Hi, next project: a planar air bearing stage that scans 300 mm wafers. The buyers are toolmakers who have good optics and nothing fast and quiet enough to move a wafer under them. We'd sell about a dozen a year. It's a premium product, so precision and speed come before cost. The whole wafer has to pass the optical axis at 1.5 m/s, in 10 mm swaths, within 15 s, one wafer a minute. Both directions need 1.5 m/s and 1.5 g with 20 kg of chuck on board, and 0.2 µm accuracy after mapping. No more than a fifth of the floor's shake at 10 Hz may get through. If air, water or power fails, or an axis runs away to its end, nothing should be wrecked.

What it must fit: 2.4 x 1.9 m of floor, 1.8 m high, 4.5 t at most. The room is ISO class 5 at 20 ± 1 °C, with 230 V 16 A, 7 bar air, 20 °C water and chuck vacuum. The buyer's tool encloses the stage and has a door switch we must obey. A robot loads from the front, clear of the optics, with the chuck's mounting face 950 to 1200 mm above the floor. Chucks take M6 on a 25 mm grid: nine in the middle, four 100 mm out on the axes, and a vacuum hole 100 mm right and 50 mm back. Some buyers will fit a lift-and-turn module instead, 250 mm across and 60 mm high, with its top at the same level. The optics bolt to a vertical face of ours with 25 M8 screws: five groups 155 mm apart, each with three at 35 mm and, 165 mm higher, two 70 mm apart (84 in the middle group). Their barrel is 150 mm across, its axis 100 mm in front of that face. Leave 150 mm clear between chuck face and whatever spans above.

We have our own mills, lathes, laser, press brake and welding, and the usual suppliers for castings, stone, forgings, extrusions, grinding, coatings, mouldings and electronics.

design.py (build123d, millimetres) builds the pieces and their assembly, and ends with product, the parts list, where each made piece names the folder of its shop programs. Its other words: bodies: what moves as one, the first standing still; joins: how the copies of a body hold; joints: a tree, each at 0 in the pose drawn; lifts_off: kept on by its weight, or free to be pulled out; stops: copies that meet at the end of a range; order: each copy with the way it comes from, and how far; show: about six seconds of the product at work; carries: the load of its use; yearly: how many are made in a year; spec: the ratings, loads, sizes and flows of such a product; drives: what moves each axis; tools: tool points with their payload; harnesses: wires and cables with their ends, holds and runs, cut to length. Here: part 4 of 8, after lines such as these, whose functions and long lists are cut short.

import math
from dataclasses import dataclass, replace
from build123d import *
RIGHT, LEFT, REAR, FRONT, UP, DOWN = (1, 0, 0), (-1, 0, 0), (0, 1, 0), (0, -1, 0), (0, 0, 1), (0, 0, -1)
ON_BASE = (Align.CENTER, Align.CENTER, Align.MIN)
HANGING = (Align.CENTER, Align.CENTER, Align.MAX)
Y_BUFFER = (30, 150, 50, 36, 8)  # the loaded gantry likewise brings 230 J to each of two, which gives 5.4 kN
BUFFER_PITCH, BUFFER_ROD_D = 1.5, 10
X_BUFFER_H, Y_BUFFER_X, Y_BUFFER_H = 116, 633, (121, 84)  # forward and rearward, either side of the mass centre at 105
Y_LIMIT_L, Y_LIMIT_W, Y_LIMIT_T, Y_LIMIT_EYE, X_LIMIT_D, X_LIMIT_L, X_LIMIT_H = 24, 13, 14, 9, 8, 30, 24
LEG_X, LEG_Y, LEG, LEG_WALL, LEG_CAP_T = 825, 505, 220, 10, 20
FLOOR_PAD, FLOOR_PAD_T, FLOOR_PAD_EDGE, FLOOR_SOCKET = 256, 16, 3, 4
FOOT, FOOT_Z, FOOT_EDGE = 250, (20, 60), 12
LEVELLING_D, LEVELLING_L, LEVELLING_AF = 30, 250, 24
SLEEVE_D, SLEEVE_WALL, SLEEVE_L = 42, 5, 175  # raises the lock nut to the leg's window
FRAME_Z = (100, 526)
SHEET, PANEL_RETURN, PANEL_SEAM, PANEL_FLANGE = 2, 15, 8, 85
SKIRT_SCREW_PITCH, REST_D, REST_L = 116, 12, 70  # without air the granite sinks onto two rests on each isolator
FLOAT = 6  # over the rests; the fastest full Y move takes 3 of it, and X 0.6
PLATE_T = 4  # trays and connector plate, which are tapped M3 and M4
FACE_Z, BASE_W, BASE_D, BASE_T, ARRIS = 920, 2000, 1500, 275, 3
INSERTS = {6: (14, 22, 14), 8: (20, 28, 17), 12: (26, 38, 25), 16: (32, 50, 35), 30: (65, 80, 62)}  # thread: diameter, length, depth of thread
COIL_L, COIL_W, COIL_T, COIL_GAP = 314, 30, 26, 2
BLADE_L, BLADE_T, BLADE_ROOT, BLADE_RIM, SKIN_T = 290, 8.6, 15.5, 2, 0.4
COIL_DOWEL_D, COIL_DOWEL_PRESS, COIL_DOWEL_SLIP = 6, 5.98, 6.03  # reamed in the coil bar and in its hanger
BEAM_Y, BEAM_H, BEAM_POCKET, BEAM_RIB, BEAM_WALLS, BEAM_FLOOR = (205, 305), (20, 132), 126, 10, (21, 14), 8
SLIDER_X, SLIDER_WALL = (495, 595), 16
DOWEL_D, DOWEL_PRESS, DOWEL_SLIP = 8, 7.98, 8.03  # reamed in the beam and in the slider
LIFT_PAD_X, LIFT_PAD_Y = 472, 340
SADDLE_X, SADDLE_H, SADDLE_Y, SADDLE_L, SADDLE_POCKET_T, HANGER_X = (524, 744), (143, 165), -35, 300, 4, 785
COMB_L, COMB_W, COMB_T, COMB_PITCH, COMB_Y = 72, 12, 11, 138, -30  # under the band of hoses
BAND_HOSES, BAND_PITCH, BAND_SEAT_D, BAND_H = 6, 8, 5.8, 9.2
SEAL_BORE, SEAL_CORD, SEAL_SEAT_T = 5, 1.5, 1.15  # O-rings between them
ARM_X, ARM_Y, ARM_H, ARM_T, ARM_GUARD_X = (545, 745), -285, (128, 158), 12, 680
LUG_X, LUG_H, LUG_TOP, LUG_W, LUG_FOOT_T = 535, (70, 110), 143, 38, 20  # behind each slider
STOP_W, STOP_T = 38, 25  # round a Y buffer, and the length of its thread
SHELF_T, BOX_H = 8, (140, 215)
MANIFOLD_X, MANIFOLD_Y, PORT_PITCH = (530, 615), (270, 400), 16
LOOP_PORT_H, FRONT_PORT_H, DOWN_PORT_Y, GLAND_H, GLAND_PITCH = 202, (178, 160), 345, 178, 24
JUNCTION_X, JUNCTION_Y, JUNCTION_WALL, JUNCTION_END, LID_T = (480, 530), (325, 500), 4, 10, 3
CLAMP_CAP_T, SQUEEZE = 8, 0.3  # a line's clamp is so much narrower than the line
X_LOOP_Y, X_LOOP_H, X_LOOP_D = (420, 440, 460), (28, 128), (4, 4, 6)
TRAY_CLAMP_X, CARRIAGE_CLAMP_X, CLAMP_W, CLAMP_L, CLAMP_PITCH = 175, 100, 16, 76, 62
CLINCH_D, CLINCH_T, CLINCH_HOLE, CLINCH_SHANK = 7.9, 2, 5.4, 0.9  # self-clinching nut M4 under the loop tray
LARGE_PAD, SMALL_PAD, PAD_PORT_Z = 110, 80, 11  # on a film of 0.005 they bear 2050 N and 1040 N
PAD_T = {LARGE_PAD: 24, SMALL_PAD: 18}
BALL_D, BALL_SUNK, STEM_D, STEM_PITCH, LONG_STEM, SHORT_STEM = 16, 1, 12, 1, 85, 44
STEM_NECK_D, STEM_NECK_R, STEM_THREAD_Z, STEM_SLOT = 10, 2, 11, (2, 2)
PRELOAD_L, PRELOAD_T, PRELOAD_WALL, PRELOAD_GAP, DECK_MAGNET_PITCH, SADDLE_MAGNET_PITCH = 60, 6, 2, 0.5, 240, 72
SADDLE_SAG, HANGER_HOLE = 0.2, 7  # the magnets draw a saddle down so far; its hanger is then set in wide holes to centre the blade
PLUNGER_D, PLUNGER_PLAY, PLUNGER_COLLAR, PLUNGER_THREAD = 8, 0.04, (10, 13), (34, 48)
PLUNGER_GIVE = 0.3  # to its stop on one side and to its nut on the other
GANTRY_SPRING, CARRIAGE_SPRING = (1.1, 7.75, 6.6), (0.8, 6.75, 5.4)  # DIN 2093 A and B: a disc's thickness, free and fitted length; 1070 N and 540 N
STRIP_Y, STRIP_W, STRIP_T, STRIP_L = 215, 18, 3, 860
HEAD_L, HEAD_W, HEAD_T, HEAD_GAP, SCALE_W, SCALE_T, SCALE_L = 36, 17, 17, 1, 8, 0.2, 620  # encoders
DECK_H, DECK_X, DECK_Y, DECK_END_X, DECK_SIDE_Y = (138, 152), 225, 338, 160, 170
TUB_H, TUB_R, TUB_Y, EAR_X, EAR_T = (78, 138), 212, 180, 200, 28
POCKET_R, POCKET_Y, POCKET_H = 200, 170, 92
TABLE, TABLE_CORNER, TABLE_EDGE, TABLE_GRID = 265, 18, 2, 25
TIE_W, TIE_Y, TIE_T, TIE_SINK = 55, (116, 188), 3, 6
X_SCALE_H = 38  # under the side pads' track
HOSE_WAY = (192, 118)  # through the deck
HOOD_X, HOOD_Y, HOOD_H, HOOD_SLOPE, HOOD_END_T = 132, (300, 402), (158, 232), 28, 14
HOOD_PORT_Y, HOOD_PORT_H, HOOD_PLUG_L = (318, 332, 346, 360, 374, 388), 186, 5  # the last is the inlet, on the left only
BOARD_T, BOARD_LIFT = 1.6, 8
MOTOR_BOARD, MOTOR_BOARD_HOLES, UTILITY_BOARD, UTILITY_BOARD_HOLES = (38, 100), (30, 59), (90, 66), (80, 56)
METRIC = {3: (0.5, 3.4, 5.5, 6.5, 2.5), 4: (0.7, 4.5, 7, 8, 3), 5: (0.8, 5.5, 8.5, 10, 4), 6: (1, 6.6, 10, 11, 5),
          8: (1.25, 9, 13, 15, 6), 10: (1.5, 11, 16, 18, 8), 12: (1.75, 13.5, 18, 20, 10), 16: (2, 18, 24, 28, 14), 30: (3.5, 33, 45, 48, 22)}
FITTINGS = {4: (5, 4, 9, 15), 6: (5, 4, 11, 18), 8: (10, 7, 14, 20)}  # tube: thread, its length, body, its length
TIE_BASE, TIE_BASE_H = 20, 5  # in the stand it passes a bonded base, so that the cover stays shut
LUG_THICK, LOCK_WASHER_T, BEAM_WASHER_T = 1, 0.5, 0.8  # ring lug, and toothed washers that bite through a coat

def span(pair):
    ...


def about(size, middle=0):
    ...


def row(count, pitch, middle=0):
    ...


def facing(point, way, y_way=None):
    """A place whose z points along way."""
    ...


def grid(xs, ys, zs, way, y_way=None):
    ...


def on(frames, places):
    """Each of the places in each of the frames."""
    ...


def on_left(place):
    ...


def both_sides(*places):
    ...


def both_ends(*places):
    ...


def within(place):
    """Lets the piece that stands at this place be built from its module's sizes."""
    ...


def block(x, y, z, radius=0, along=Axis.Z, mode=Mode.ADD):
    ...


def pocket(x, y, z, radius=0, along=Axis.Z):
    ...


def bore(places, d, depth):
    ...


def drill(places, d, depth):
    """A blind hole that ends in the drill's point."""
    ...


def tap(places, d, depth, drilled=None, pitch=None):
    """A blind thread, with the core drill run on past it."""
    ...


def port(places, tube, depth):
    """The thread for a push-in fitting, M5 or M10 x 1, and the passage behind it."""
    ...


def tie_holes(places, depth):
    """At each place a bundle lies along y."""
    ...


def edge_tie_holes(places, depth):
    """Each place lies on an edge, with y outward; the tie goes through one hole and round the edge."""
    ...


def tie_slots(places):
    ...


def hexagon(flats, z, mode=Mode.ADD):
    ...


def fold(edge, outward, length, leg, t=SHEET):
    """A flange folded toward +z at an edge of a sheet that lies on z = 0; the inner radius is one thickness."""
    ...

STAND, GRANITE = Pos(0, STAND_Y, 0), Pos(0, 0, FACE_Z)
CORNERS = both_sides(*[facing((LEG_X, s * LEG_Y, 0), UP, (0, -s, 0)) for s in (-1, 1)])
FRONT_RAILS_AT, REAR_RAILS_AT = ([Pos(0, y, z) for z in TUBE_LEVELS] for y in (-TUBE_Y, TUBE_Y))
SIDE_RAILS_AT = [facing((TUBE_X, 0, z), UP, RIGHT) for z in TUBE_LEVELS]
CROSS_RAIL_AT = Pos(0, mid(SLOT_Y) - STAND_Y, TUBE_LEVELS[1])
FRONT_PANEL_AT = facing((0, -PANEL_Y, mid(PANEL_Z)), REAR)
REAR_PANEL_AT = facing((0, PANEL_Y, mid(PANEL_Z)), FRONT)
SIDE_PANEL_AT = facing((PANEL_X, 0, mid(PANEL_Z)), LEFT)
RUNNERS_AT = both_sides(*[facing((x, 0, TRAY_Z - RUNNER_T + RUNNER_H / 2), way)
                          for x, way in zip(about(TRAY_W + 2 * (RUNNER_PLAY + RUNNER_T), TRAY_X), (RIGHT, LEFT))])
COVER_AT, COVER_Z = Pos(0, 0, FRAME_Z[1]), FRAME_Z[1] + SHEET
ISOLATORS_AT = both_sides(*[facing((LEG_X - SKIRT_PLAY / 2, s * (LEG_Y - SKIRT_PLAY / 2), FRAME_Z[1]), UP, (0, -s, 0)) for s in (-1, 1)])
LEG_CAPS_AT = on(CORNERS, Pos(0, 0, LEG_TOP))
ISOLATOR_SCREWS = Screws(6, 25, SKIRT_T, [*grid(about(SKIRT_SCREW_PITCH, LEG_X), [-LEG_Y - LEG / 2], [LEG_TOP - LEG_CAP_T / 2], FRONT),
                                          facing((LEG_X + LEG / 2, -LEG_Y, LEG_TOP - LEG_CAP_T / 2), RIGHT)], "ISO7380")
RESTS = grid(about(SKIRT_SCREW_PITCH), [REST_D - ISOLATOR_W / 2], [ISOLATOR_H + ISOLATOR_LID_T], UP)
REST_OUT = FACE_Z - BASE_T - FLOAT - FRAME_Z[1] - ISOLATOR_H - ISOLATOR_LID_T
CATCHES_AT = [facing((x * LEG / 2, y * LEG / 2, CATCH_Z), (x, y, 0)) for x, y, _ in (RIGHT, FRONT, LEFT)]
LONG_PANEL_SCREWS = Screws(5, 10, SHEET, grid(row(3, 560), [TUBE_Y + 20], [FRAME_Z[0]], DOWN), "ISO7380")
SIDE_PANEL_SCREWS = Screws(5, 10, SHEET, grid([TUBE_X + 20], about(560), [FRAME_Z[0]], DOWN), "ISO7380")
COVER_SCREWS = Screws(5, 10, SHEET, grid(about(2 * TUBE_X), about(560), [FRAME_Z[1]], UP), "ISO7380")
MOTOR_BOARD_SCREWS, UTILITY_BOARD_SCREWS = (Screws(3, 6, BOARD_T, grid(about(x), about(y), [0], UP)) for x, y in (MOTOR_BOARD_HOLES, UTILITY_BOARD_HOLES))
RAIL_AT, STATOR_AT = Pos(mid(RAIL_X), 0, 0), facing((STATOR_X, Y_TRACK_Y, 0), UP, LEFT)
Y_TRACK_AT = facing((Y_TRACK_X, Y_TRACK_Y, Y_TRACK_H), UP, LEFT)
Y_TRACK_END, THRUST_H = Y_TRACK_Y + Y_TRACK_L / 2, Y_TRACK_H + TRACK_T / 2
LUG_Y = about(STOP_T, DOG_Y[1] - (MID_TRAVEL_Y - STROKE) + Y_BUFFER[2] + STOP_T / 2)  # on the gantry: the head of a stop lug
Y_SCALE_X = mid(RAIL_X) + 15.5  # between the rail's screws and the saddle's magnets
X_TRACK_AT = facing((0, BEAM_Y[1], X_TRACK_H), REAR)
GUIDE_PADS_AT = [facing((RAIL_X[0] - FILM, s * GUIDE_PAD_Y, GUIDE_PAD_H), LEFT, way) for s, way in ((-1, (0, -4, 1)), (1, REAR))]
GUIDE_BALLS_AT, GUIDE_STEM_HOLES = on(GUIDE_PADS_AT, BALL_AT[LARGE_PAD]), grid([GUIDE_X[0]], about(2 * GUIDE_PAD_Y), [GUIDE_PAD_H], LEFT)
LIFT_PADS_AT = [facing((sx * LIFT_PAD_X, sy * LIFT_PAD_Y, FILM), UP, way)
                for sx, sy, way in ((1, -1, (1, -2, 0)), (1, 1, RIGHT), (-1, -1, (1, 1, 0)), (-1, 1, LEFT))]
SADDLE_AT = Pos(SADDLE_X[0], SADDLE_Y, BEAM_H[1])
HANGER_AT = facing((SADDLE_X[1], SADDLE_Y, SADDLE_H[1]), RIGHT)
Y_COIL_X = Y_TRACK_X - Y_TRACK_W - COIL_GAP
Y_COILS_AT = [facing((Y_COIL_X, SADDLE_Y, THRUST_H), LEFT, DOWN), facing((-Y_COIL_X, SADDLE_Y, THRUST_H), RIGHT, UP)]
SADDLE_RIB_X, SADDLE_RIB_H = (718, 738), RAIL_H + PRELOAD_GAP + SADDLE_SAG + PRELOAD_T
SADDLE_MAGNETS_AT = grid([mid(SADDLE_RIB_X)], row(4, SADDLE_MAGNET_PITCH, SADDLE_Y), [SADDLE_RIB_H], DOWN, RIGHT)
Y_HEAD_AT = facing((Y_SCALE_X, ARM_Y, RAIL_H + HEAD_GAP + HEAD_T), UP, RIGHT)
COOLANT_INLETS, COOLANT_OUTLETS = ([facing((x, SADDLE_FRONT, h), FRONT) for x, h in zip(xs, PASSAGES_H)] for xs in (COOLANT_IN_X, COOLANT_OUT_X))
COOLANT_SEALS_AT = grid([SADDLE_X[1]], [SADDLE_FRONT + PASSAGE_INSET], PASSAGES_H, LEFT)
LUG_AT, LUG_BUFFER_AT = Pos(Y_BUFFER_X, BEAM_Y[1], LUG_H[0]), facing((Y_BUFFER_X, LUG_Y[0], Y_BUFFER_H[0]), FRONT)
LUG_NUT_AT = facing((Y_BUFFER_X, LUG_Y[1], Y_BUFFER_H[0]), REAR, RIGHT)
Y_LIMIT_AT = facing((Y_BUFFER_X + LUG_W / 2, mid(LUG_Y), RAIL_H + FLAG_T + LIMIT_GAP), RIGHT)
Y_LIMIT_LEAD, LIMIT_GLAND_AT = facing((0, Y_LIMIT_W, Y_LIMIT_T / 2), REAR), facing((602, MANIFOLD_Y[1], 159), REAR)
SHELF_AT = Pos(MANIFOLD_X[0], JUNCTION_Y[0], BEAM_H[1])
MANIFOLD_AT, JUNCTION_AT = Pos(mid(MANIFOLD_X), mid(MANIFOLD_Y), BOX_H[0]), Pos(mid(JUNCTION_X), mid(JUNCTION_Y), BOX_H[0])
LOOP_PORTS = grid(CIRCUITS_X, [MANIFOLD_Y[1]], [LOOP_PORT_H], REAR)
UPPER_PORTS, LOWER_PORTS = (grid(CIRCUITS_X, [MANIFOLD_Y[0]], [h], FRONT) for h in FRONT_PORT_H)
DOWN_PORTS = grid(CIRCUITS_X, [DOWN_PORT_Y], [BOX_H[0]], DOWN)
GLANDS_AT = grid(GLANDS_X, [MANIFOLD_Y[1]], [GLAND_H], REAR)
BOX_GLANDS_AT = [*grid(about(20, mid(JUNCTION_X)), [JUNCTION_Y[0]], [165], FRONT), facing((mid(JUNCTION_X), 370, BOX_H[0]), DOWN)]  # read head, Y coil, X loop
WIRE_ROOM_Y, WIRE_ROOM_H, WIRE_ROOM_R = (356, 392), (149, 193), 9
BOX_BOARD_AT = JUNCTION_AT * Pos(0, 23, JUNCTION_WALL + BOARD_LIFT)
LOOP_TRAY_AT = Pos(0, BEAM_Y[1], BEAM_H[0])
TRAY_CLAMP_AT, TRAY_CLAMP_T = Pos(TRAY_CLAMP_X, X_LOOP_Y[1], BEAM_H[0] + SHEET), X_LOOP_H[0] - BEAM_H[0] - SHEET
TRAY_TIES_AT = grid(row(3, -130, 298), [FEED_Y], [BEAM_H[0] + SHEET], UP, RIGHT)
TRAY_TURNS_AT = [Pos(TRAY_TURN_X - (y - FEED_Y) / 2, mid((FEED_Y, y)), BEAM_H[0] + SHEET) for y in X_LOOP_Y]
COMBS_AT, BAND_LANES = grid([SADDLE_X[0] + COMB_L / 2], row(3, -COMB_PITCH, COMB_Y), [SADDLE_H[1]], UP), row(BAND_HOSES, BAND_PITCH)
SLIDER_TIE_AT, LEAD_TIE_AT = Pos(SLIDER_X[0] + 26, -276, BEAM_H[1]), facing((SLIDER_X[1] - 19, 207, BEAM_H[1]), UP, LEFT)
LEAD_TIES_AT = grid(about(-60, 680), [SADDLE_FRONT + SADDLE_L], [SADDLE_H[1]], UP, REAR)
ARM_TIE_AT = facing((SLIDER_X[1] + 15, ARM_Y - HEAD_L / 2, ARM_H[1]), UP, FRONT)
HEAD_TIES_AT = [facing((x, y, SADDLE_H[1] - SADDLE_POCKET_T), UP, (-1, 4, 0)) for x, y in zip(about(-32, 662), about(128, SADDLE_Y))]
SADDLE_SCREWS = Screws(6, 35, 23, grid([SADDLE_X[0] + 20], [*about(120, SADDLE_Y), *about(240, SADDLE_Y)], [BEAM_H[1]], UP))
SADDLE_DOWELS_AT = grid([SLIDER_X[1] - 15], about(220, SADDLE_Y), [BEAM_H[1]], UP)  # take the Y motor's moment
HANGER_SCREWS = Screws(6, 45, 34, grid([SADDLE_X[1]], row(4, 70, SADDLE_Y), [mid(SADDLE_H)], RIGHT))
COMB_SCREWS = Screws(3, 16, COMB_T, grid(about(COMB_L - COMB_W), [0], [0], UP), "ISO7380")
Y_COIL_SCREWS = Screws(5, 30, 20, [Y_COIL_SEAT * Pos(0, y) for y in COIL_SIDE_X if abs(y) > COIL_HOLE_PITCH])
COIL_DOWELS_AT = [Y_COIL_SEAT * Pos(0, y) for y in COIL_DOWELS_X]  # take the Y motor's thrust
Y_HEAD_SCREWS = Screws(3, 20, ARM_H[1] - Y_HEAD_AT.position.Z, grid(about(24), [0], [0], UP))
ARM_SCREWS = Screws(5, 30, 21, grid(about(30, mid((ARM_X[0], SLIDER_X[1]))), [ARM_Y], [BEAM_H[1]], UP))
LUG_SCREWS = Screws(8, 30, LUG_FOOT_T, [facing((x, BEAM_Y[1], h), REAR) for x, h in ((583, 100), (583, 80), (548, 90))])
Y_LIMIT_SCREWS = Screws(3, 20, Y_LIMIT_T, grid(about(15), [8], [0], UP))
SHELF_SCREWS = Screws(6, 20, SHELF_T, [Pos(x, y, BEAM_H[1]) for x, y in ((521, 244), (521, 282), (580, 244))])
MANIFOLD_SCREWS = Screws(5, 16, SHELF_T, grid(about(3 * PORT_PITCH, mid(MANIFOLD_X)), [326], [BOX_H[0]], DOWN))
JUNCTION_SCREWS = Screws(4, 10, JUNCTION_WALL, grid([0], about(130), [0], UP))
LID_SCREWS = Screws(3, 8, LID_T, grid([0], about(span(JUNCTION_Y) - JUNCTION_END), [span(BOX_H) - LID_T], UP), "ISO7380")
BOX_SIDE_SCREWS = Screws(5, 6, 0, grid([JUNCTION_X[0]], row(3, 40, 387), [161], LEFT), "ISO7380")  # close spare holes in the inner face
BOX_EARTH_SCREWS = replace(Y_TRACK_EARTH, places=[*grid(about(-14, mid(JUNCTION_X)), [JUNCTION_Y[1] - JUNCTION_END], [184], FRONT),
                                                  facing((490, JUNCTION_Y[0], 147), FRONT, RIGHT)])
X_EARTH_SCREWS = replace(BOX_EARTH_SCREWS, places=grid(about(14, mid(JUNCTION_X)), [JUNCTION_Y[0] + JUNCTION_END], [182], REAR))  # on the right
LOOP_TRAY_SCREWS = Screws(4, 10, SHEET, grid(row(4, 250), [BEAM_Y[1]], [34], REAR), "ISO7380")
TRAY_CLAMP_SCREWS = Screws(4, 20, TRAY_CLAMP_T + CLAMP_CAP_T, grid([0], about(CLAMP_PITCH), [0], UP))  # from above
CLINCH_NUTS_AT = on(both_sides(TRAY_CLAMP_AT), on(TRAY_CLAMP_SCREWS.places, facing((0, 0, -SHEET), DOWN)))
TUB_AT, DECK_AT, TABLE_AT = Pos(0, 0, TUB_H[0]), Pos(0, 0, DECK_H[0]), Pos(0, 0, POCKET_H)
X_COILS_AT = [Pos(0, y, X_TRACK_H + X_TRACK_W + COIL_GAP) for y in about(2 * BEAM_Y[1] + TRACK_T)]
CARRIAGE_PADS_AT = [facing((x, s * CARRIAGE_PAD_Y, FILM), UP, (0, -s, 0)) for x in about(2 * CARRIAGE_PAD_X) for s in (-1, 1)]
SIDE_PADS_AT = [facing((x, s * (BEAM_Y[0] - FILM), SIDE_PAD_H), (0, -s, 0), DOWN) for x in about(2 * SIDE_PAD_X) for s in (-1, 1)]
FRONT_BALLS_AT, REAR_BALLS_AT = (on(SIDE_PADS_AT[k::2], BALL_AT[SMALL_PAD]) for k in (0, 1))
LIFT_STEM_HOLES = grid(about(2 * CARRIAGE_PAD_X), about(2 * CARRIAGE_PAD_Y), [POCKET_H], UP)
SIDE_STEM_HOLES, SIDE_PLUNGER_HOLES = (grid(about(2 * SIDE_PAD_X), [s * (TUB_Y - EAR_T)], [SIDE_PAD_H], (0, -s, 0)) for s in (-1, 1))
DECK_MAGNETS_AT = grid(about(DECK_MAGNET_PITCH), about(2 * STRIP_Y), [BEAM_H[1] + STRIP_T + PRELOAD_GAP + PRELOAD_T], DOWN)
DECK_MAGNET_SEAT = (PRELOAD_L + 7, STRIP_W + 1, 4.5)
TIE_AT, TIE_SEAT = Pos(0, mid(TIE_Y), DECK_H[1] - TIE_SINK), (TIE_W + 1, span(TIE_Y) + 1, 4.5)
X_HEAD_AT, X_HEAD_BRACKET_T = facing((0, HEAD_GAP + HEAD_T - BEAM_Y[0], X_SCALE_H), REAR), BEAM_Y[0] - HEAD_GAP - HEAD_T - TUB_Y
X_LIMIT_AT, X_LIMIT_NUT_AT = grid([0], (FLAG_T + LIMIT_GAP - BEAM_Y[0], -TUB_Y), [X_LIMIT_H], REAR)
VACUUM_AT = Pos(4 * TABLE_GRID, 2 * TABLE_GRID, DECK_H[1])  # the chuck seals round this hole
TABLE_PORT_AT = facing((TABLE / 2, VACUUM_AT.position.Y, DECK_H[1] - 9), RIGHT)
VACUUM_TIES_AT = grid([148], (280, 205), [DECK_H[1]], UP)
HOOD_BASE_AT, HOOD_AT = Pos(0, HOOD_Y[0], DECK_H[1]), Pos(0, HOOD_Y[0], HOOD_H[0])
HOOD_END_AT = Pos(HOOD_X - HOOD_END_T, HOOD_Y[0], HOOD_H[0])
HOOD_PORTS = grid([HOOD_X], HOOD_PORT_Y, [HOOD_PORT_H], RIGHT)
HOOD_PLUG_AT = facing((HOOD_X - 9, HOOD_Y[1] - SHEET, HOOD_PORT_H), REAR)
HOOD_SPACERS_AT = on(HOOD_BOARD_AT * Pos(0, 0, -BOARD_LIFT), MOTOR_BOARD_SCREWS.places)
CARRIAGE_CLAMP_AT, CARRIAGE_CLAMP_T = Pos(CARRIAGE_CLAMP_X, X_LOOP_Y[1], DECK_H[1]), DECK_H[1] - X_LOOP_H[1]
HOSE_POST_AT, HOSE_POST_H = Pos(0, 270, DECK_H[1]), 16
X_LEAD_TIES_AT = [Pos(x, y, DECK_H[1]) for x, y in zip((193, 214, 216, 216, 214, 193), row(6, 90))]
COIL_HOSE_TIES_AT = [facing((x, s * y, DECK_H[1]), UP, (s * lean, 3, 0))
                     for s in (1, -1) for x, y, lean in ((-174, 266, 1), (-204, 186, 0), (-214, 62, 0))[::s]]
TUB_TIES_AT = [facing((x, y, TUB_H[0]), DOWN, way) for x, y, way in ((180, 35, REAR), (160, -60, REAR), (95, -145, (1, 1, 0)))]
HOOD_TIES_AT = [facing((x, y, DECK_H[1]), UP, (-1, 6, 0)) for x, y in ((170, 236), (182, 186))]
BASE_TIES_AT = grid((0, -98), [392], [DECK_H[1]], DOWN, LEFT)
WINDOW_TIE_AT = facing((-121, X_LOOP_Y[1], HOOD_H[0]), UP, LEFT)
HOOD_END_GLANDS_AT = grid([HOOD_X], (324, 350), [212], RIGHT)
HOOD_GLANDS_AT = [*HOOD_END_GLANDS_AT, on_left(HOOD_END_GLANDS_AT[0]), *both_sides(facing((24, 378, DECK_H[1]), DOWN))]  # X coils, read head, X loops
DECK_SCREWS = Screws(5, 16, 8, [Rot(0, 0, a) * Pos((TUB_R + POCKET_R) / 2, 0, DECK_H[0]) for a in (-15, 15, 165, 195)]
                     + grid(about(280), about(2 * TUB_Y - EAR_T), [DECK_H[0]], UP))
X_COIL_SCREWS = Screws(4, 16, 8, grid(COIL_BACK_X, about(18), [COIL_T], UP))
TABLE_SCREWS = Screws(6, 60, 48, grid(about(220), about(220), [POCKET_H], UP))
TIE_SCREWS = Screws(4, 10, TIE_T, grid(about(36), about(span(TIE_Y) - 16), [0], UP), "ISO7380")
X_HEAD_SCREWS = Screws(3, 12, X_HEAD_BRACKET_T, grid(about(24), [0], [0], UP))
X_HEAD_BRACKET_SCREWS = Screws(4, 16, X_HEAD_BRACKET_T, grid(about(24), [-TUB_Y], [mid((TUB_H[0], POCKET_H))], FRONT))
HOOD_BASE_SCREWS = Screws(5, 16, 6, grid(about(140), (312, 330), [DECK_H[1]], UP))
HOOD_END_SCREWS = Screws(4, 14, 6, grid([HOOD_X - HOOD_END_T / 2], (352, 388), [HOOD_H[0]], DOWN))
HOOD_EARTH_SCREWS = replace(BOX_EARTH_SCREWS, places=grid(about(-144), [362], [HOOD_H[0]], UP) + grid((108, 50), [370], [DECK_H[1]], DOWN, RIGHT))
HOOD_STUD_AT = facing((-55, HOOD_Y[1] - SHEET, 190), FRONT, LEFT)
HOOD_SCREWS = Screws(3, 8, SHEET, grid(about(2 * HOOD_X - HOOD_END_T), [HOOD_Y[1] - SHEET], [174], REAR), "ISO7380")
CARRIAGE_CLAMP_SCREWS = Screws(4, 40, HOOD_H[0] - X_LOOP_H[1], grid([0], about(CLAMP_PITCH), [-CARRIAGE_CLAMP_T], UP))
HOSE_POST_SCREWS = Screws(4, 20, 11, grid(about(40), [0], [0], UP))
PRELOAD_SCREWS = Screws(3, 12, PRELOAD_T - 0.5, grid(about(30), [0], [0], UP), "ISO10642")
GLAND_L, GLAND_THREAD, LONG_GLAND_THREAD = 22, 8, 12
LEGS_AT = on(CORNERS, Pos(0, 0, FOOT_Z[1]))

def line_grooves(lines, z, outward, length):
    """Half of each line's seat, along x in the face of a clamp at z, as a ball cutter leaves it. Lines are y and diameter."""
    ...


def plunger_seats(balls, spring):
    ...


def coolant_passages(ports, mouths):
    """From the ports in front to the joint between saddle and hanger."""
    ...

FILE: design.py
def make_right_saddle():
    """Reaches over the guide rail to the Y coil, with the preload magnets under it and the coolant behind its front edge."""
    length = about(SADDLE_L, SADDLE_Y)
    with BuildPart() as part, within(SADDLE_AT):
        block(SADDLE_X, length, SADDLE_H)
        block((SADDLE_X[0], SLIDER_X[1]), length, (BEAM_H[1], SADDLE_H[0]))
        block(SADDLE_RIB_X, length, (SADDLE_RIB_H, SADDLE_H[0]))
        pocket((610, 722), about(SADDLE_L - 44, SADDLE_Y), (SADDLE_H[1] - SADDLE_POCKET_T, SADDLE_H[1]), 10)
        PRELOAD_SCREWS.thread(SADDLE_MAGNETS_AT)
        SADDLE_SCREWS.clear(sunk=10)
        drill(on(SADDLE_DOWELS_AT, Rot(180, 0, 0)), DOWEL_SLIP, 13)
        HANGER_SCREWS.thread()
        coolant_passages(COOLANT_INLETS, on(COOLANT_SEALS_AT, Rot(180, 0, 0)))
        COMB_SCREWS.thread(COMBS_AT)
        tie_holes(HEAD_TIES_AT, span(SADDLE_H))
        edge_tie_holes(LEAD_TIES_AT, span(SADDLE_H))
    return part.part


def make_left_saddle():
    return mirror(make_right_saddle(), Plane.YZ)


def make_hose_comb():
    """The hoses are pressed into its seats from above, and lie side by side."""
    with BuildPart() as part:
        block(about(COMB_L), about(COMB_W), (0, COMB_T))
        bore(grid(BAND_LANES, [COMB_W / 2], [BAND_H], REAR), BAND_SEAT_D, COMB_W)
        COMB_SCREWS.clear()
    return part.part


def make_right_coil_hanger():
    """Holds a Y coil in its track, and takes the coolant over from the saddle through two O-rings."""
    length, seat = about(SADDLE_L, SADDLE_Y), THRUST_H + COIL_W / 2
    with BuildPart() as part, within(HANGER_AT):
        block((SADDLE_X[1], HANGER_X), length, (seat + 22, SADDLE_H[1]))
        block((SADDLE_X[1], Y_COIL_X - 6), length, (seat, SADDLE_H[1]))
        HANGER_SCREWS.clear(sunk=7)
        bore(HANGER_SCREWS.seats, HANGER_HOLE, HANGER_SCREWS.grip)
        Y_COIL_SCREWS.clear(sunk=50)
        drill(on(COIL_DOWELS_AT, Rot(180, 0, 0)), COIL_DOWEL_SLIP, 12)
        coolant_passages(COOLANT_OUTLETS, COOLANT_SEALS_AT)
        bore(COOLANT_SEALS_AT, SEAL_BORE + 2 * SEAL_CORD, SEAL_SEAT_T)
    return part.part


def make_left_coil_hanger():
    return mirror(make_right_coil_hanger(), Plane.YZ)


def make_head_arm():
    """Reaches from the front of either slider over the guide rail; its end guards the Y read head."""
    width = about(HEAD_L, ARM_Y)
    with BuildPart() as part, within(Y_HEAD_AT):
        block(ARM_X, width, (ARM_H[1] - ARM_T, ARM_H[1]))
        block((ARM_X[0], SLIDER_X[1]), width, (BEAM_H[1], ARM_H[1]))
        block((ARM_GUARD_X, ARM_X[1]), width, ARM_H)
        pocket(about(HEAD_W + 4, Y_SCALE_X), width, (ARM_H[0], Y_HEAD_AT.position.Z))
        ARM_SCREWS.clear(sunk=ARM_SCREWS.d)
        Y_HEAD_SCREWS.clear(Y_HEAD_AT)
        edge_tie_holes([ARM_TIE_AT], ARM_T)
    return part.part

def make_right_stop_lug():
    """Reaches back from a slider, under the stop dog. Its head holds the buffer for the forward run, and its back meets the other."""
    inner, half_w, length = LUG_X - Y_BUFFER_X, LUG_W / 2, LUG_Y[1] - BEAM_Y[1]
    with BuildPart() as part:
        with BuildSketch():
            Polygon((inner, 0), (half_w, 0), (half_w, length), (-half_w, length), (-half_w, LUG_FOOT_T), (inner, LUG_FOOT_T), align=None)
            fillet(vertices().sort_by_distance((-half_w, LUG_FOOT_T))[0], 16)
        extrude(amount=span(LUG_H))
        with within(LUG_AT):
            block(about(LUG_W, Y_BUFFER_X), LUG_Y, (LUG_H[1], LUG_TOP))
            bore([LUG_NUT_AT], Y_BUFFER[0], STOP_T)
            LUG_SCREWS.clear()
            Y_LIMIT_SCREWS.thread(Y_LIMIT_AT)
    return part.part


def make_left_stop_lug():
    return mirror(make_right_stop_lug(), Plane.YZ)


def make_preload_strip():
    with BuildPart() as part:
        Box(STRIP_L, STRIP_W, STRIP_T, align=ON_BASE)
    return part.part


def make_box_shelf():
    """Turned over for the left side."""
    height = (BEAM_H[1], BEAM_H[1] + SHELF_T)
    with BuildPart() as part, within(SHELF_AT):
        block((SLIDER_X[0], MANIFOLD_X[1]), (232, 336), height)
        block(JUNCTION_X, (JUNCTION_Y[0] - 10, JUNCTION_Y[1]), height)
        fillet(part.edges().filter_by(Axis.Z), 4.5)
        SHELF_SCREWS.clear()
        MANIFOLD_SCREWS.clear()
        JUNCTION_SCREWS.thread(JUNCTION_AT, through=SHELF_T)
        bore([BOX_GLANDS_AT[2] * Pos(0, 0, SHELF_T)], 26, SHELF_T)
    return part.part


def make_right_manifold():
    """The moving end of a Y loop. Each circuit has an upright gallery with two outlets in front and one below."""
    with BuildPart() as part, within(MANIFOLD_AT):
        block(MANIFOLD_X, MANIFOLD_Y, BOX_H)
        pocket((MANIFOLD_X[0], MANIFOLD_X[1] - 6), WIRE_ROOM_Y, WIRE_ROOM_H, WIRE_ROOM_R, Axis.X)  # cables pass to the junction box
        bore([*GLANDS_AT, LIMIT_GLAND_AT], 12, 12)
        port(LOOP_PORTS, 8, MANIFOLD_Y[1] - DOWN_PORT_Y + 3)
        port(DOWN_PORTS, 6, LOOP_PORT_H - BOX_H[0] + 1)
        port(UPPER_PORTS + LOWER_PORTS, 6, 10)
        bore(UPPER_PORTS + LOWER_PORTS, 3.5, DOWN_PORT_Y - MANIFOLD_Y[0])
        MANIFOLD_SCREWS.thread()
    return part.part


def make_left_manifold():
    return mirror(make_right_manifold(), Plane.YZ)


def junction_box(more_earths):
    inside = about(span(JUNCTION_Y) - 2 * JUNCTION_END)
    with BuildPart() as part:
        block(about(span(JUNCTION_X)), about(span(JUNCTION_Y)), (0, span(BOX_H) - LID_T), 4)
        pocket(about(span(JUNCTION_X) - 2 * JUNCTION_WALL), inside, (JUNCTION_WALL + BOARD_LIFT, span(BOX_H)), 9)
        pocket(about(24), inside, (JUNCTION_WALL, span(BOX_H)), 9)  # between the board's ledges
        with within(JUNCTION_AT):
            MOTOR_BOARD_SCREWS.thread(BOX_BOARD_AT, through=JUNCTION_WALL + BOARD_LIFT)
            pocket((JUNCTION_X[1] - JUNCTION_WALL, JUNCTION_X[1]), WIRE_ROOM_Y, WIRE_ROOM_H, WIRE_ROOM_R, Axis.X)
            bore(BOX_GLANDS_AT, 12, 14)
            BOX_SIDE_SCREWS.thread(through=JUNCTION_WALL)
            bore(BOX_EARTH_SCREWS.places[:2] + more_earths, BOX_EARTH_SCREWS.d, JUNCTION_END)
            tap(BOX_EARTH_SCREWS.places[2:], BOX_EARTH_SCREWS.d, BOX_EARTH_SCREWS.length)
        JUNCTION_SCREWS.clear()
        LID_SCREWS.thread()
    return part.part


def make_right_junction_box():
    return junction_box(X_EARTH_SCREWS.places)


def make_left_junction_box():
    return mirror(junction_box([]), Plane.YZ)


LID_AT = Pos(0, 0, span(BOX_H) - LID_T)
LID_STUD_AT = facing((0, 28, 0), DOWN, FRONT)


def make_junction_lid():
    with BuildPart() as part:
        with BuildSketch():
            RectangleRounded(span(JUNCTION_X), span(JUNCTION_Y), 4)
        extrude(amount=LID_T)
        LID_SCREWS.clear(LID_AT.inverse())
        bore([LID_STUD_AT], 4, LID_T)
    return part.part


def make_loop_tray():
    """The X loops roll on it behind the rear beam."""
    neck, wide, wing, depth = 876, 980, LIFT_PAD_Y + LARGE_PAD / 2 + 12 - BEAM_Y[1], 180
    with BuildPart() as part:
        block(about(neck), (2 * SHEET, wing), (0, SHEET))
        block(about(wide), (wing, depth - 2 * SHEET), (0, SHEET))
        fold((0, 0), FRONT, neck, 21)
        fold((0, depth), REAR, wide, 21)
        with within(LOOP_TRAY_AT):
            LOOP_TRAY_SCREWS.clear()
            tie_slots(both_sides(*TRAY_TIES_AT, TRAY_TURNS_AT[-1]))
            bore(CLINCH_NUTS_AT, CLINCH_HOLE, SHEET)
    return part.part


X_LOOP_LINES = [(y - X_LOOP_Y[1], d) for y, d in zip(X_LOOP_Y, X_LOOP_D)]


def loop_clamp(z, outward):
    """One jaw of the clamp on the two hoses and the cable of an X loop."""
    block(about(CLAMP_W), about(CLAMP_L), z, 2)
    line_grooves(X_LOOP_LINES, z[outward == UP], outward, CLAMP_W)


def make_tray_clamp():
    with BuildPart() as part:
        loop_clamp((0, TRAY_CLAMP_T), UP)
        TRAY_CLAMP_SCREWS.clear()
    return part.part


def make_carriage_clamp():
    with BuildPart() as part:
        loop_clamp((-CARRIAGE_CLAMP_T, 0), DOWN)
        CARRIAGE_CLAMP_SCREWS.clear()
    return part.part


def make_tray_clamp_cap():
    with BuildPart() as part:
        loop_clamp((0, CLAMP_CAP_T), DOWN)
        TRAY_CLAMP_SCREWS.clear(Pos(0, 0, -TRAY_CLAMP_T))
    return part.part


def make_carriage_clamp_cap():
    with BuildPart() as part:
        loop_clamp((0, CLAMP_CAP_T), DOWN)
        CARRIAGE_CLAMP_SCREWS.thread(Pos(0, 0, CARRIAGE_CLAMP_T + CLAMP_CAP_T), through=CLAMP_CAP_T)
    return part.part


# ---------------------------------------------------------------- carriage

def pocket_outline():
    """The room for a lift or rotary module, 400 by 340 across and 60 high."""
    with BuildSketch(mode=Mode.PRIVATE) as outline:
        Circle(POCKET_R)
        Rectangle(2 * POCKET_R, 2 * POCKET_Y, mode=Mode.INTERSECT)
        fillet(outline.vertices().filter_by(lambda v: abs(v.Y) > 1), 20)
    return outline.sketch


def make_carriage_tub():
    room = Pos(0, 0, POCKET_H - TUB_H[0]) * pocket_outline()
    with BuildPart() as part:
        with BuildSketch():
            Circle(TUB_R)
            Rectangle(2 * TUB_R, 2 * TUB_Y, mode=Mode.INTERSECT)
            with GridLocations(1, 2 * TUB_Y - EAR_T, 1, 2):
                Rectangle(2 * EAR_X, EAR_T)  # ears for the side pads
            fillet(vertices().filter_by(lambda v: abs(v.X) < EAR_X - 1 and 1 < abs(v.Y) < TUB_Y - 1), 7)
            Circle(90, mode=Mode.SUBTRACT)  # for the lines of a module
        extrude(amount=span(TUB_H))
        extrude(room, span(TUB_H), mode=Mode.SUBTRACT)
        with within(TUB_AT):
            bore(LIFT_STEM_HOLES, STEM_D, POCKET_H - TUB_H[0])
            bore(SIDE_STEM_HOLES, STEM_D, EAR_T)
            plunger_seats(REAR_BALLS_AT, CARRIAGE_SPRING)
            DECK_SCREWS.thread()
            TABLE_SCREWS.thread(through=POCKET_H - TUB_H[0])
            X_HEAD_BRACKET_SCREWS.thread()
            tie_holes(both_sides(*TUB_TIES_AT[:2]) + [on_left(TUB_TIES_AT[2])], POCKET_H - TUB_H[0])
    return part.part


def tie_seats():
    with Locations(*both_ends(TIE_AT)):
        pocket(about(TIE_SEAT[0]), about(TIE_SEAT[1]), (0, TIE_SINK), TIE_SEAT[2])
    TIE_SCREWS.thread(both_ends(TIE_AT))


def make_carriage_deck():
    """Reaches over both beams to the X coils."""
    room = pocket_outline()
    with BuildPart() as part:
        with BuildSketch():
            Polygon((0, 0), (DECK_X, 0), (DECK_X, DECK_SIDE_Y), (DECK_END_X, DECK_Y), (0, DECK_Y), align=None)
            mirror(about=Plane.YZ)
            mirror(about=Plane.XZ)
            add(room, mode=Mode.SUBTRACT)
        extrude(amount=span(DECK_H))
        with within(DECK_AT):
            tie_seats()
            with Locations(*DECK_MAGNETS_AT):
                pocket(*map(about, DECK_MAGNET_SEAT[:2]), (0, PRELOAD_T), DECK_MAGNET_SEAT[2])
            PRELOAD_SCREWS.thread(DECK_MAGNETS_AT)
            bore(both_sides(Pos(*HOSE_WAY, DECK_H[1])), 24, span(DECK_H))
            DECK_SCREWS.clear(sunk=6)
            X_COIL_SCREWS.clear(X_COILS_AT, sunk=6)
            HOOD_BASE_SCREWS.thread(through=span(DECK_H))
            HOSE_POST_SCREWS.thread(HOSE_POST_AT, through=span(DECK_H))
            tie_holes(both_sides(*HOOD_TIES_AT) + X_LEAD_TIES_AT + COIL_HOSE_TIES_AT + VACUUM_TIES_AT, span(DECK_H))
    return part.part


# Table holes M6 on the 25 mm grid, for the user's chuck
TABLE_HOLES = grid(row(3, TABLE_GRID), row(3, TABLE_GRID), [DECK_H[1]], UP) + on(PolarLocations(4 * TABLE_GRID, 4).locations, Pos(0, 0, DECK_H[1]))


def make_table():
    height = DECK_H[1] - POCKET_H
    with BuildPart() as part:
        with BuildSketch():
            RectangleRounded(TABLE, TABLE, TABLE_CORNER)
        extrude(amount=height)
        chamfer(part.edges().group_by(Axis.Z)[-1], TABLE_EDGE)
        with BuildSketch():  # lightened from below
            with GridLocations(108, 108, 2, 2):
                RectangleRounded(94, 94, 16)
        extrude(amount=height - 18, mode=Mode.SUBTRACT)
        with within(TABLE_AT):
            tie_seats()
            TABLE_SCREWS.clear(sunk=12)
            tap(TABLE_HOLES, 6, 12)
            port([TABLE_PORT_AT], 4, TABLE / 2 - VACUUM_AT.position.X + 2.5)
            drill([VACUUM_AT], 3, DECK_H[1] - TABLE_PORT_AT.position.Z)
    return part.part


def make_table_tie():
    """Takes the thrust from the deck to the top of the table."""
    with BuildPart() as part:
        with BuildSketch():
            RectangleRounded(TIE_W, span(TIE_Y), 4)
        extrude(amount=TIE_T)
        TIE_SCREWS.clear()
    return part.part


def make_head_bracket():
    """Hangs from the tub's front, and turns the X read head and limit switch to the scale and flags on the beam."""
    with BuildPart() as part:
        block(about(HEAD_L), (X_LIMIT_H - X_LIMIT_D - X_SCALE_H, POCKET_H - X_SCALE_H), (0, X_HEAD_BRACKET_T), 2)
        X_HEAD_SCREWS.clear()
        X_HEAD_BRACKET_SCREWS.clear(X_HEAD_AT.inverse())
        bore([X_HEAD_AT.inverse() * X_LIMIT_NUT_AT], X_LIMIT_D, X_HEAD_BRACKET_T)
    return part.part


def make_hood_base():
    with BuildPart() as part, within(HOOD_BASE_AT):
        block(about(2 * HOOD_X), (HOOD_Y[0], X_LOOP_Y[1] + CLAMP_L / 2 + 2), (DECK_H[1], HOOD_H[0]))
        pocket(about(150), about(62, X_LOOP_Y[1]), (DECK_H[1], HOOD_H[0]), 10)  # the loops' lines come up here
        HOOD_BASE_SCREWS.clear()
        bore(both_sides(*HOOD_END_SCREWS.seats), 4.5, HOOD_END_SCREWS.grip)
        CARRIAGE_CLAMP_SCREWS.clear(both_sides(CARRIAGE_CLAMP_AT))
        bore(HOOD_SPACERS_AT, 3, HOOD_END_SCREWS.grip)
        bore(HOOD_GLANDS_AT[3:], 12, HOOD_END_SCREWS.grip)
        HOOD_EARTH_SCREWS.thread(through=HOOD_END_SCREWS.grip)
        tie_holes([*both_sides(WINDOW_TIE_AT), *BASE_TIES_AT], HOOD_END_SCREWS.grip)
    return part.part


def hood_section(inset):
    """Across the hood: upright front, flat top and a sloped back, inset from the outside."""
    depth, height, slope = span(HOOD_Y) - inset, span(HOOD_H) - inset, HOOD_SLOPE - inset * (2 - math.sqrt(2))
    with BuildSketch(Plane.YZ, mode=Mode.PRIVATE) as section:
        Polygon((inset, 0), (depth, 0), (depth, height - slope), (depth - slope, height), (inset, height), align=None)
        fillet(section.vertices().filter_by(lambda v: v.Y > 1), 2 * SHEET - inset)
    return section.sketch


def make_carriage_hood():
    outside, inside = hood_section(0), hood_section(SHEET)
    with BuildPart() as part:
        extrude(outside, HOOD_X, both=True)
        extrude(inside, HOOD_X, both=True, mode=Mode.SUBTRACT)
        HOOD_SCREWS.clear(HOOD_AT.inverse())
        bore([HOOD_AT.inverse() * HOOD_STUD_AT], 4, SHEET)
    return part.part


def hood_end(ports):
    """Closes the hood, and shares air among the carriage's pads by one gallery."""
    section = hood_section(SHEET)
    with BuildPart() as part:
        extrude(section, HOOD_END_T)
        with within(HOOD_END_AT):
            port(ports, 4, 10)
            bore(HOOD_END_GLANDS_AT, 12, HOOD_END_T)
            tap([HOOD_PLUG_AT], 5, 7)
            drill([HOOD_PLUG_AT], 3.5, HOOD_PLUG_AT.position.Y - HOOD_PORT_Y[0] + 6)
            HOOD_END_SCREWS.thread()
            HOOD_SCREWS.thread()
    return part.part


def make_right_hood_end():
    return hood_end(HOOD_PORTS[:-1])


def make_left_hood_end():
    return mirror(hood_end(HOOD_PORTS), Plane.YZ)


def make_hose_post():
    """Carries the hose that crosses in front of the hood."""
    with BuildPart() as part:
        block(about(TIE_W), about(14), (0, HOSE_POST_H), 2)
        pocket(about(12), about(14), about(6, HOSE_POST_H - 6), 2.5, Axis.Y)
        HOSE_POST_SCREWS.clear(sunk=5)
    return part.part


# ---------------------------------------------------------------- boards

def board(size, screws):
    with BuildPart() as part:
        with BuildSketch():
            RectangleRounded(*size, 3)
        extrude(amount=BOARD_T)
        bore(screws.seats, 3.2, BOARD_T)
    return part.part


def make_motor_board():
    """Joins a drive's cables to one or two coils and a read head, and turns the coils' thermistors into a voltage."""
    return board(MOTOR_BOARD, MOTOR_BOARD_SCREWS)


def make_utility_board():
    """Fuses and shares out the 24 V, shows air and coolant, and switches the air valve."""
    return board(UTILITY_BOARD, UTILITY_BOARD_SCREWS)


def make_spacer(d=3, flats=5.5, length=BOARD_LIFT):
    with BuildPart() as part:
        hexagon(flats, (0, length))
        Cylinder(d / 2, 6, align=HANGING)
        bore([Pos(0, 0, length)], d, 2 * d)
    return part.part


# ---------------------------------------------------------------- what each piece is, and where its copies stand

def threads(places, d, pitch, length, male=False):
    return [{"male": male, "d": d, "pitch": pitch, "from": list(place.position), "to": list((place * Pos(0, 0, -length)).position)} for place in places]


def made(material, finish, planned=None, folder=None):
    return {"material": material, "finish": finish} | ({"threads": planned} if planned else {}) | ({"folder": folder} if folder else {})


def bought(name, finish=None, grams=None, tapped=None):
    return {key: value for key, value in (("bought", name), ("finish", finish), ("grams", grams), ("threads", tapped)) if value}


def screw_of(screws, finish="stainless steel", locked=False):
    """Where the stage shakes, a screw that clamps plastic or thin sheet has a locking patch on its thread."""
    return bought(f"{screws.standard} M{screws.d}x{screws.length}" + " with thread lock" * locked, finish)


def fitting_of(tube):
    thread, length = FITTINGS[tube][:2]
    return bought(f"push-in fitting {'M5' if thread == 5 else 'M10x1'} for tube {tube}", "nickel", 2 * tube - 4,
            threads([Location()], thread, 0.8 if thread == 5 else 1, length, True))


def strong_screw_of(screws):
    return bought(f"{screws.standard} M{screws.d}x{screws.length} 12.9", "blackened steel")


def earth_screw_of(screws):
    return bought(f"earthing screw M{screws.d} x {screws.length} with captive toothed washer", "stainless steel", screws.d / 2,
                  threads([Location()], screws.d, METRIC[screws.d][0], screws.length, True))


def earth_nut_of(d):
    return bought(f"serrated flange nut DIN 6923 M{d}", "zinc steel", round(d ** 3 / 55, 1), threads([Pos(0, 0, d)], d, METRIC[d][0], d))


def weld_stud_of(d, length, material, finish):
    return bought(f"weld stud ISO 13918 M{d} x {length}", finish, round(d * d * length / 170),
                  threads([Pos(0, 0, length)], d, METRIC[d][0], length - 1, True)) | {"material": material}


def plug_of(length):
    return bought(f"ISO4026 M5x{length} with thread sealant", "stainless steel")


def buffer_of(size, joules, grams):
    d, length, stroke = size[:3]
    return bought(f"hydraulic shock absorber M{d}x{BUFFER_PITCH}, stroke {stroke}, {joules} J in an emergency stop", "blackened steel", grams,
                  threads([Location()], d, BUFFER_PITCH, length, True))


def buffer_nut_of(size):
    d, *_, t = size
    return bought(f"shock absorber lock nut M{d}x{BUFFER_PITCH}", "blackened steel", 2 * t, threads([Pos(0, 0, t)], d, BUFFER_PITCH, t))


def gland_of(length):
    """Its spring ring takes the cable's screen all round."""
    return bought(f"EMC cable gland M12x1.5, thread {length} long", "nickel", 6 + length, threads([Location()], 12, 1.5, length, True))


def insert_of(thread):
    return made("stainless steel 316", "stainless steel", threads([Location()], thread, METRIC[thread][0], INSERTS[thread][2]))


def stem_of(length, folder):
    return made("stainless steel 17-4PH", "stainless steel", threads([Pos(0, 0, length)], STEM_D, STEM_PITCH, length - STEM_THREAD_Z, True), folder)


def module(origin, pieces):
    return {name: (kind, on(origin, places)) for name, (kind, places) in pieces.items()}


ALUMINIUM, ANODISED, HARD_ANODISED, NICKEL = "aluminium 6061-T6", "#1c1d20 anodised", "#5a5c5e anodised", "#cfcabb nickel"
STONE, CARBON = made("granite", "#3b414b granite"), made("graphite", "graphite")
STEEL_BLACK, STEEL_NICKEL = made("mild steel S235", "black paint"), made("mild steel S235", NICKEL)
SHEET_WHITE, SHEET_ZINC = made("steel DC01", "white paint"), made("galvanised steel DX51D", "zinc steel")
ALU_BLACK, ALU_CLEAR, SHEET_BLACK = made(ALUMINIUM, ANODISED), made(ALUMINIUM, "anodised aluminium"), made("aluminium 5052-H32", ANODISED)
ACETAL, COPPER, EPOXY = made("acetal (POM)", "black plastic"), made("copper winding", "copper"), made("cast epoxy", "black plastic")
LAMINATE, SKINS_AT = made("G10 laminate", "black plastic"), [Pos(0, y) for y in about(BLADE_T - SKIN_T)]
COIL_BAR, RETAINER = made(ALUMINIUM, NICKEL, folder="coil_bar"), made("stainless steel 303", "stainless steel", folder="ball_retainer")
FLAG = STEEL_NICKEL | {"folder": "limit_flag"}
AIR_SPRING = "pneumatic isolator 1200 kg at 6 bar, 2.5 Hz upright, 2 Hz sideways, travel restraint at 7"
STATOR_GUIDE = "wide profile rail guide size 27, 1200 long, drilled to order, six blocks"
STUD_M10, STUD_M16, STUD_M22 = (threads([Location()], d, 1, length, True) for d, length in ((10, 7), (16, 14), (22, 14)))
ELBOW = bought("push-in elbow M10x1 for tube 8", "brass", 28, STUD_M10)
SCALE = bought(f"absolute encoder scale {SCALE_W} x {SCALE_L}, self-adhesive", "stainless steel", 8)
READ_HEAD = bought("absolute linear encoder read head, 1 nm, 5 V", "black paint", 18, threads(X_HEAD_SCREWS.places, 3, 0.5, 8))
PRELOAD = bought(f"channel magnet NdFeB {PRELOAD_L} x {STRIP_W} x {PRELOAD_T}, two countersunk holes", "nickel", 46)
SPACER = bought("hexagon spacer M3 x 8, male-female", "nickel", 2, threads([Location()], 3, 0.5, 6, True) + threads([Pos(0, 0, BOARD_LIFT)], 3, 0.5, 6))
TIE_MOUNT, GLAND, LONG_GLAND = bought("cable tie mount for M4", "black plastic", 1), gland_of(GLAND_THREAD), gland_of(LONG_GLAND_THREAD)
TIE_PAD = bought(f"cable tie base {TIE_BASE} x {TIE_BASE}, self-adhesive", "black plastic", 1)
PLUNGER = made("stainless steel 17-4PH", "stainless steel", threads([Pos(0, 0, PLUNGER_THREAD[1])], PLUNGER_D, METRIC[PLUNGER_D][0], span(PLUNGER_THREAD), True))
REGULATOR, MAIN_SWITCH = "precision air regulator 0.5 to 8 bar", "enclosed rotary isolator 2-pole 20 A, lockable"
STOP_STATION = "control station: emergency stop button 40 with two NC contacts, reset button"

BEHIND_PLATE, ON_LUG = facing((0, 0, -PLATE_T), DOWN), Pos(0, 0, LUG_THICK)
STATORS, Y_TRACKS, X_TRACKS = both_sides(STATOR_AT), both_sides(Y_TRACK_AT), both_ends(X_TRACK_AT)
Y_COILS, X_COILS = Y_COILS_AT, X_COILS_AT
# On gantry and carriage alike: four lift pads, two rigid guide pads, two sprung ones
LARGE_PADS, SMALL_PADS = both_sides(*GUIDE_PADS_AT), CARRIAGE_PADS_AT + SIDE_PADS_AT[::2] + SIDE_PADS_AT[1::2]
GANTRY_RETAINERS = on(LIFT_PADS_AT, Pos(0, 0, PAD_T[SMALL_PAD])) + on(LARGE_PADS, Pos(0, 0, PAD_T[LARGE_PAD]))
CARRIAGE_RETAINERS, LEFT_BALLS = on(SMALL_PADS, Pos(0, 0, PAD_T[SMALL_PAD])), both_sides(*GUIDE_BALLS_AT)[2:]
BEHIND_COLLAR, BACKED_OFF = Pos(0, 0, PLUNGER_COLLAR[1]), Pos(0, 0, PLUNGER_GIVE)
GANTRY_TIES = both_sides(LEAD_TIE_AT)

STAND_PIECES = module(STAND, {
    "Floor pad": (STEEL_BLACK, CORNERS),
    "Foot plate": (STEEL_BLACK, on(CORNERS, Pos(0, 0, FOOT_Z[0]))),
    "Levelling screw": (bought(f"levelling screw M{LEVELLING_D} x {LEVELLING_L}, hexagon {LEVELLING_AF}", "blackened steel", 400,
            threads([Location()], LEVELLING_D, METRIC[LEVELLING_D][0], LEVELLING_L, True)), on(CORNERS, Pos(0, 0, FLOOR_PAD_T - FLOOR_SOCKET + LEVELLING_L))),
    "Levelling sleeve": (made("mild steel S235", "zinc steel"), LEGS_AT),
    "Levelling lock nut": (bought("ISO4035 M30"), on(LEGS_AT, Pos(0, 0, SLEEVE_L))),
    "Leg": (STEEL_BLACK, LEGS_AT[::2]),
    "Rear leg": (STEEL_BLACK, LEGS_AT[1::2]),
    "Leg cap": (STEEL_BLACK, LEG_CAPS_AT),
    "Lower front rail": (STEEL_BLACK, FRONT_RAILS_AT[:1]),
    "Upper front rail": (STEEL_BLACK, FRONT_RAILS_AT[1:]),
    "Lower rear rail": (STEEL_BLACK, REAR_RAILS_AT[:1]),
    "Upper rear rail": (STEEL_BLACK, REAR_RAILS_AT[1:]),
    "Lower side rail": (STEEL_BLACK, both_sides(SIDE_RAILS_AT[0])),
    "Upper side rail": (STEEL_BLACK, both_sides(SIDE_RAILS_AT[1])),
    "Cross rail": (STEEL_BLACK, [CROSS_RAIL_AT]),
    "Tray runner": (STEEL_BLACK, RUNNERS_AT),
    "Front panel": (SHEET_WHITE, [FRONT_PANEL_AT]),
    "Rear panel": (SHEET_WHITE, [REAR_PANEL_AT]),

    "Side panel": (SHEET_WHITE, both_sides(SIDE_PANEL_AT)),
    "Panel screw": (screw_of(LONG_PANEL_SCREWS), both_ends(*LONG_PANEL_SCREWS.seats, *SIDE_PANEL_SCREWS.seats)),
    "Panel catch": (bought("pot magnet 25 x 16 with stud M6", "black paint", 45, threads([Location()], 6, 1, LEG_WALL, True)),
            both_sides(*on(CORNERS[0], CATCHES_AT[:2]), *on(CORNERS[1], CATCHES_AT[1:]))),
    "Isolator": (bought(AIR_SPRING, "black paint", 16000, threads(RESTS, REST_D, METRIC[REST_D][0], REST_L - REST_OUT + FLOAT)), ISOLATORS_AT),
    "Isolator piston": (bought(AIR_SPRING, "black paint", 3000), on(ISOLATORS_AT, Pos(0, 0, FACE_Z - BASE_T - FRAME_Z[1]))),
    "Isolator rest": (bought(f"ISO4026 M{REST_D}x{REST_L} with thread lock", "zinc steel"), on(ISOLATORS_AT, on(RESTS, Pos(0, 0, REST_OUT)))),
    "Isolator screw": (screw_of(ISOLATOR_SCREWS), both_ends(*both_sides(*ISOLATOR_SCREWS.seats))),
    "Stand cover": (made("steel DC01", "black paint"), [COVER_AT]),
    "Stand cover screw": (screw_of(COVER_SCREWS, "blackened steel"), COVER_SCREWS.seats),
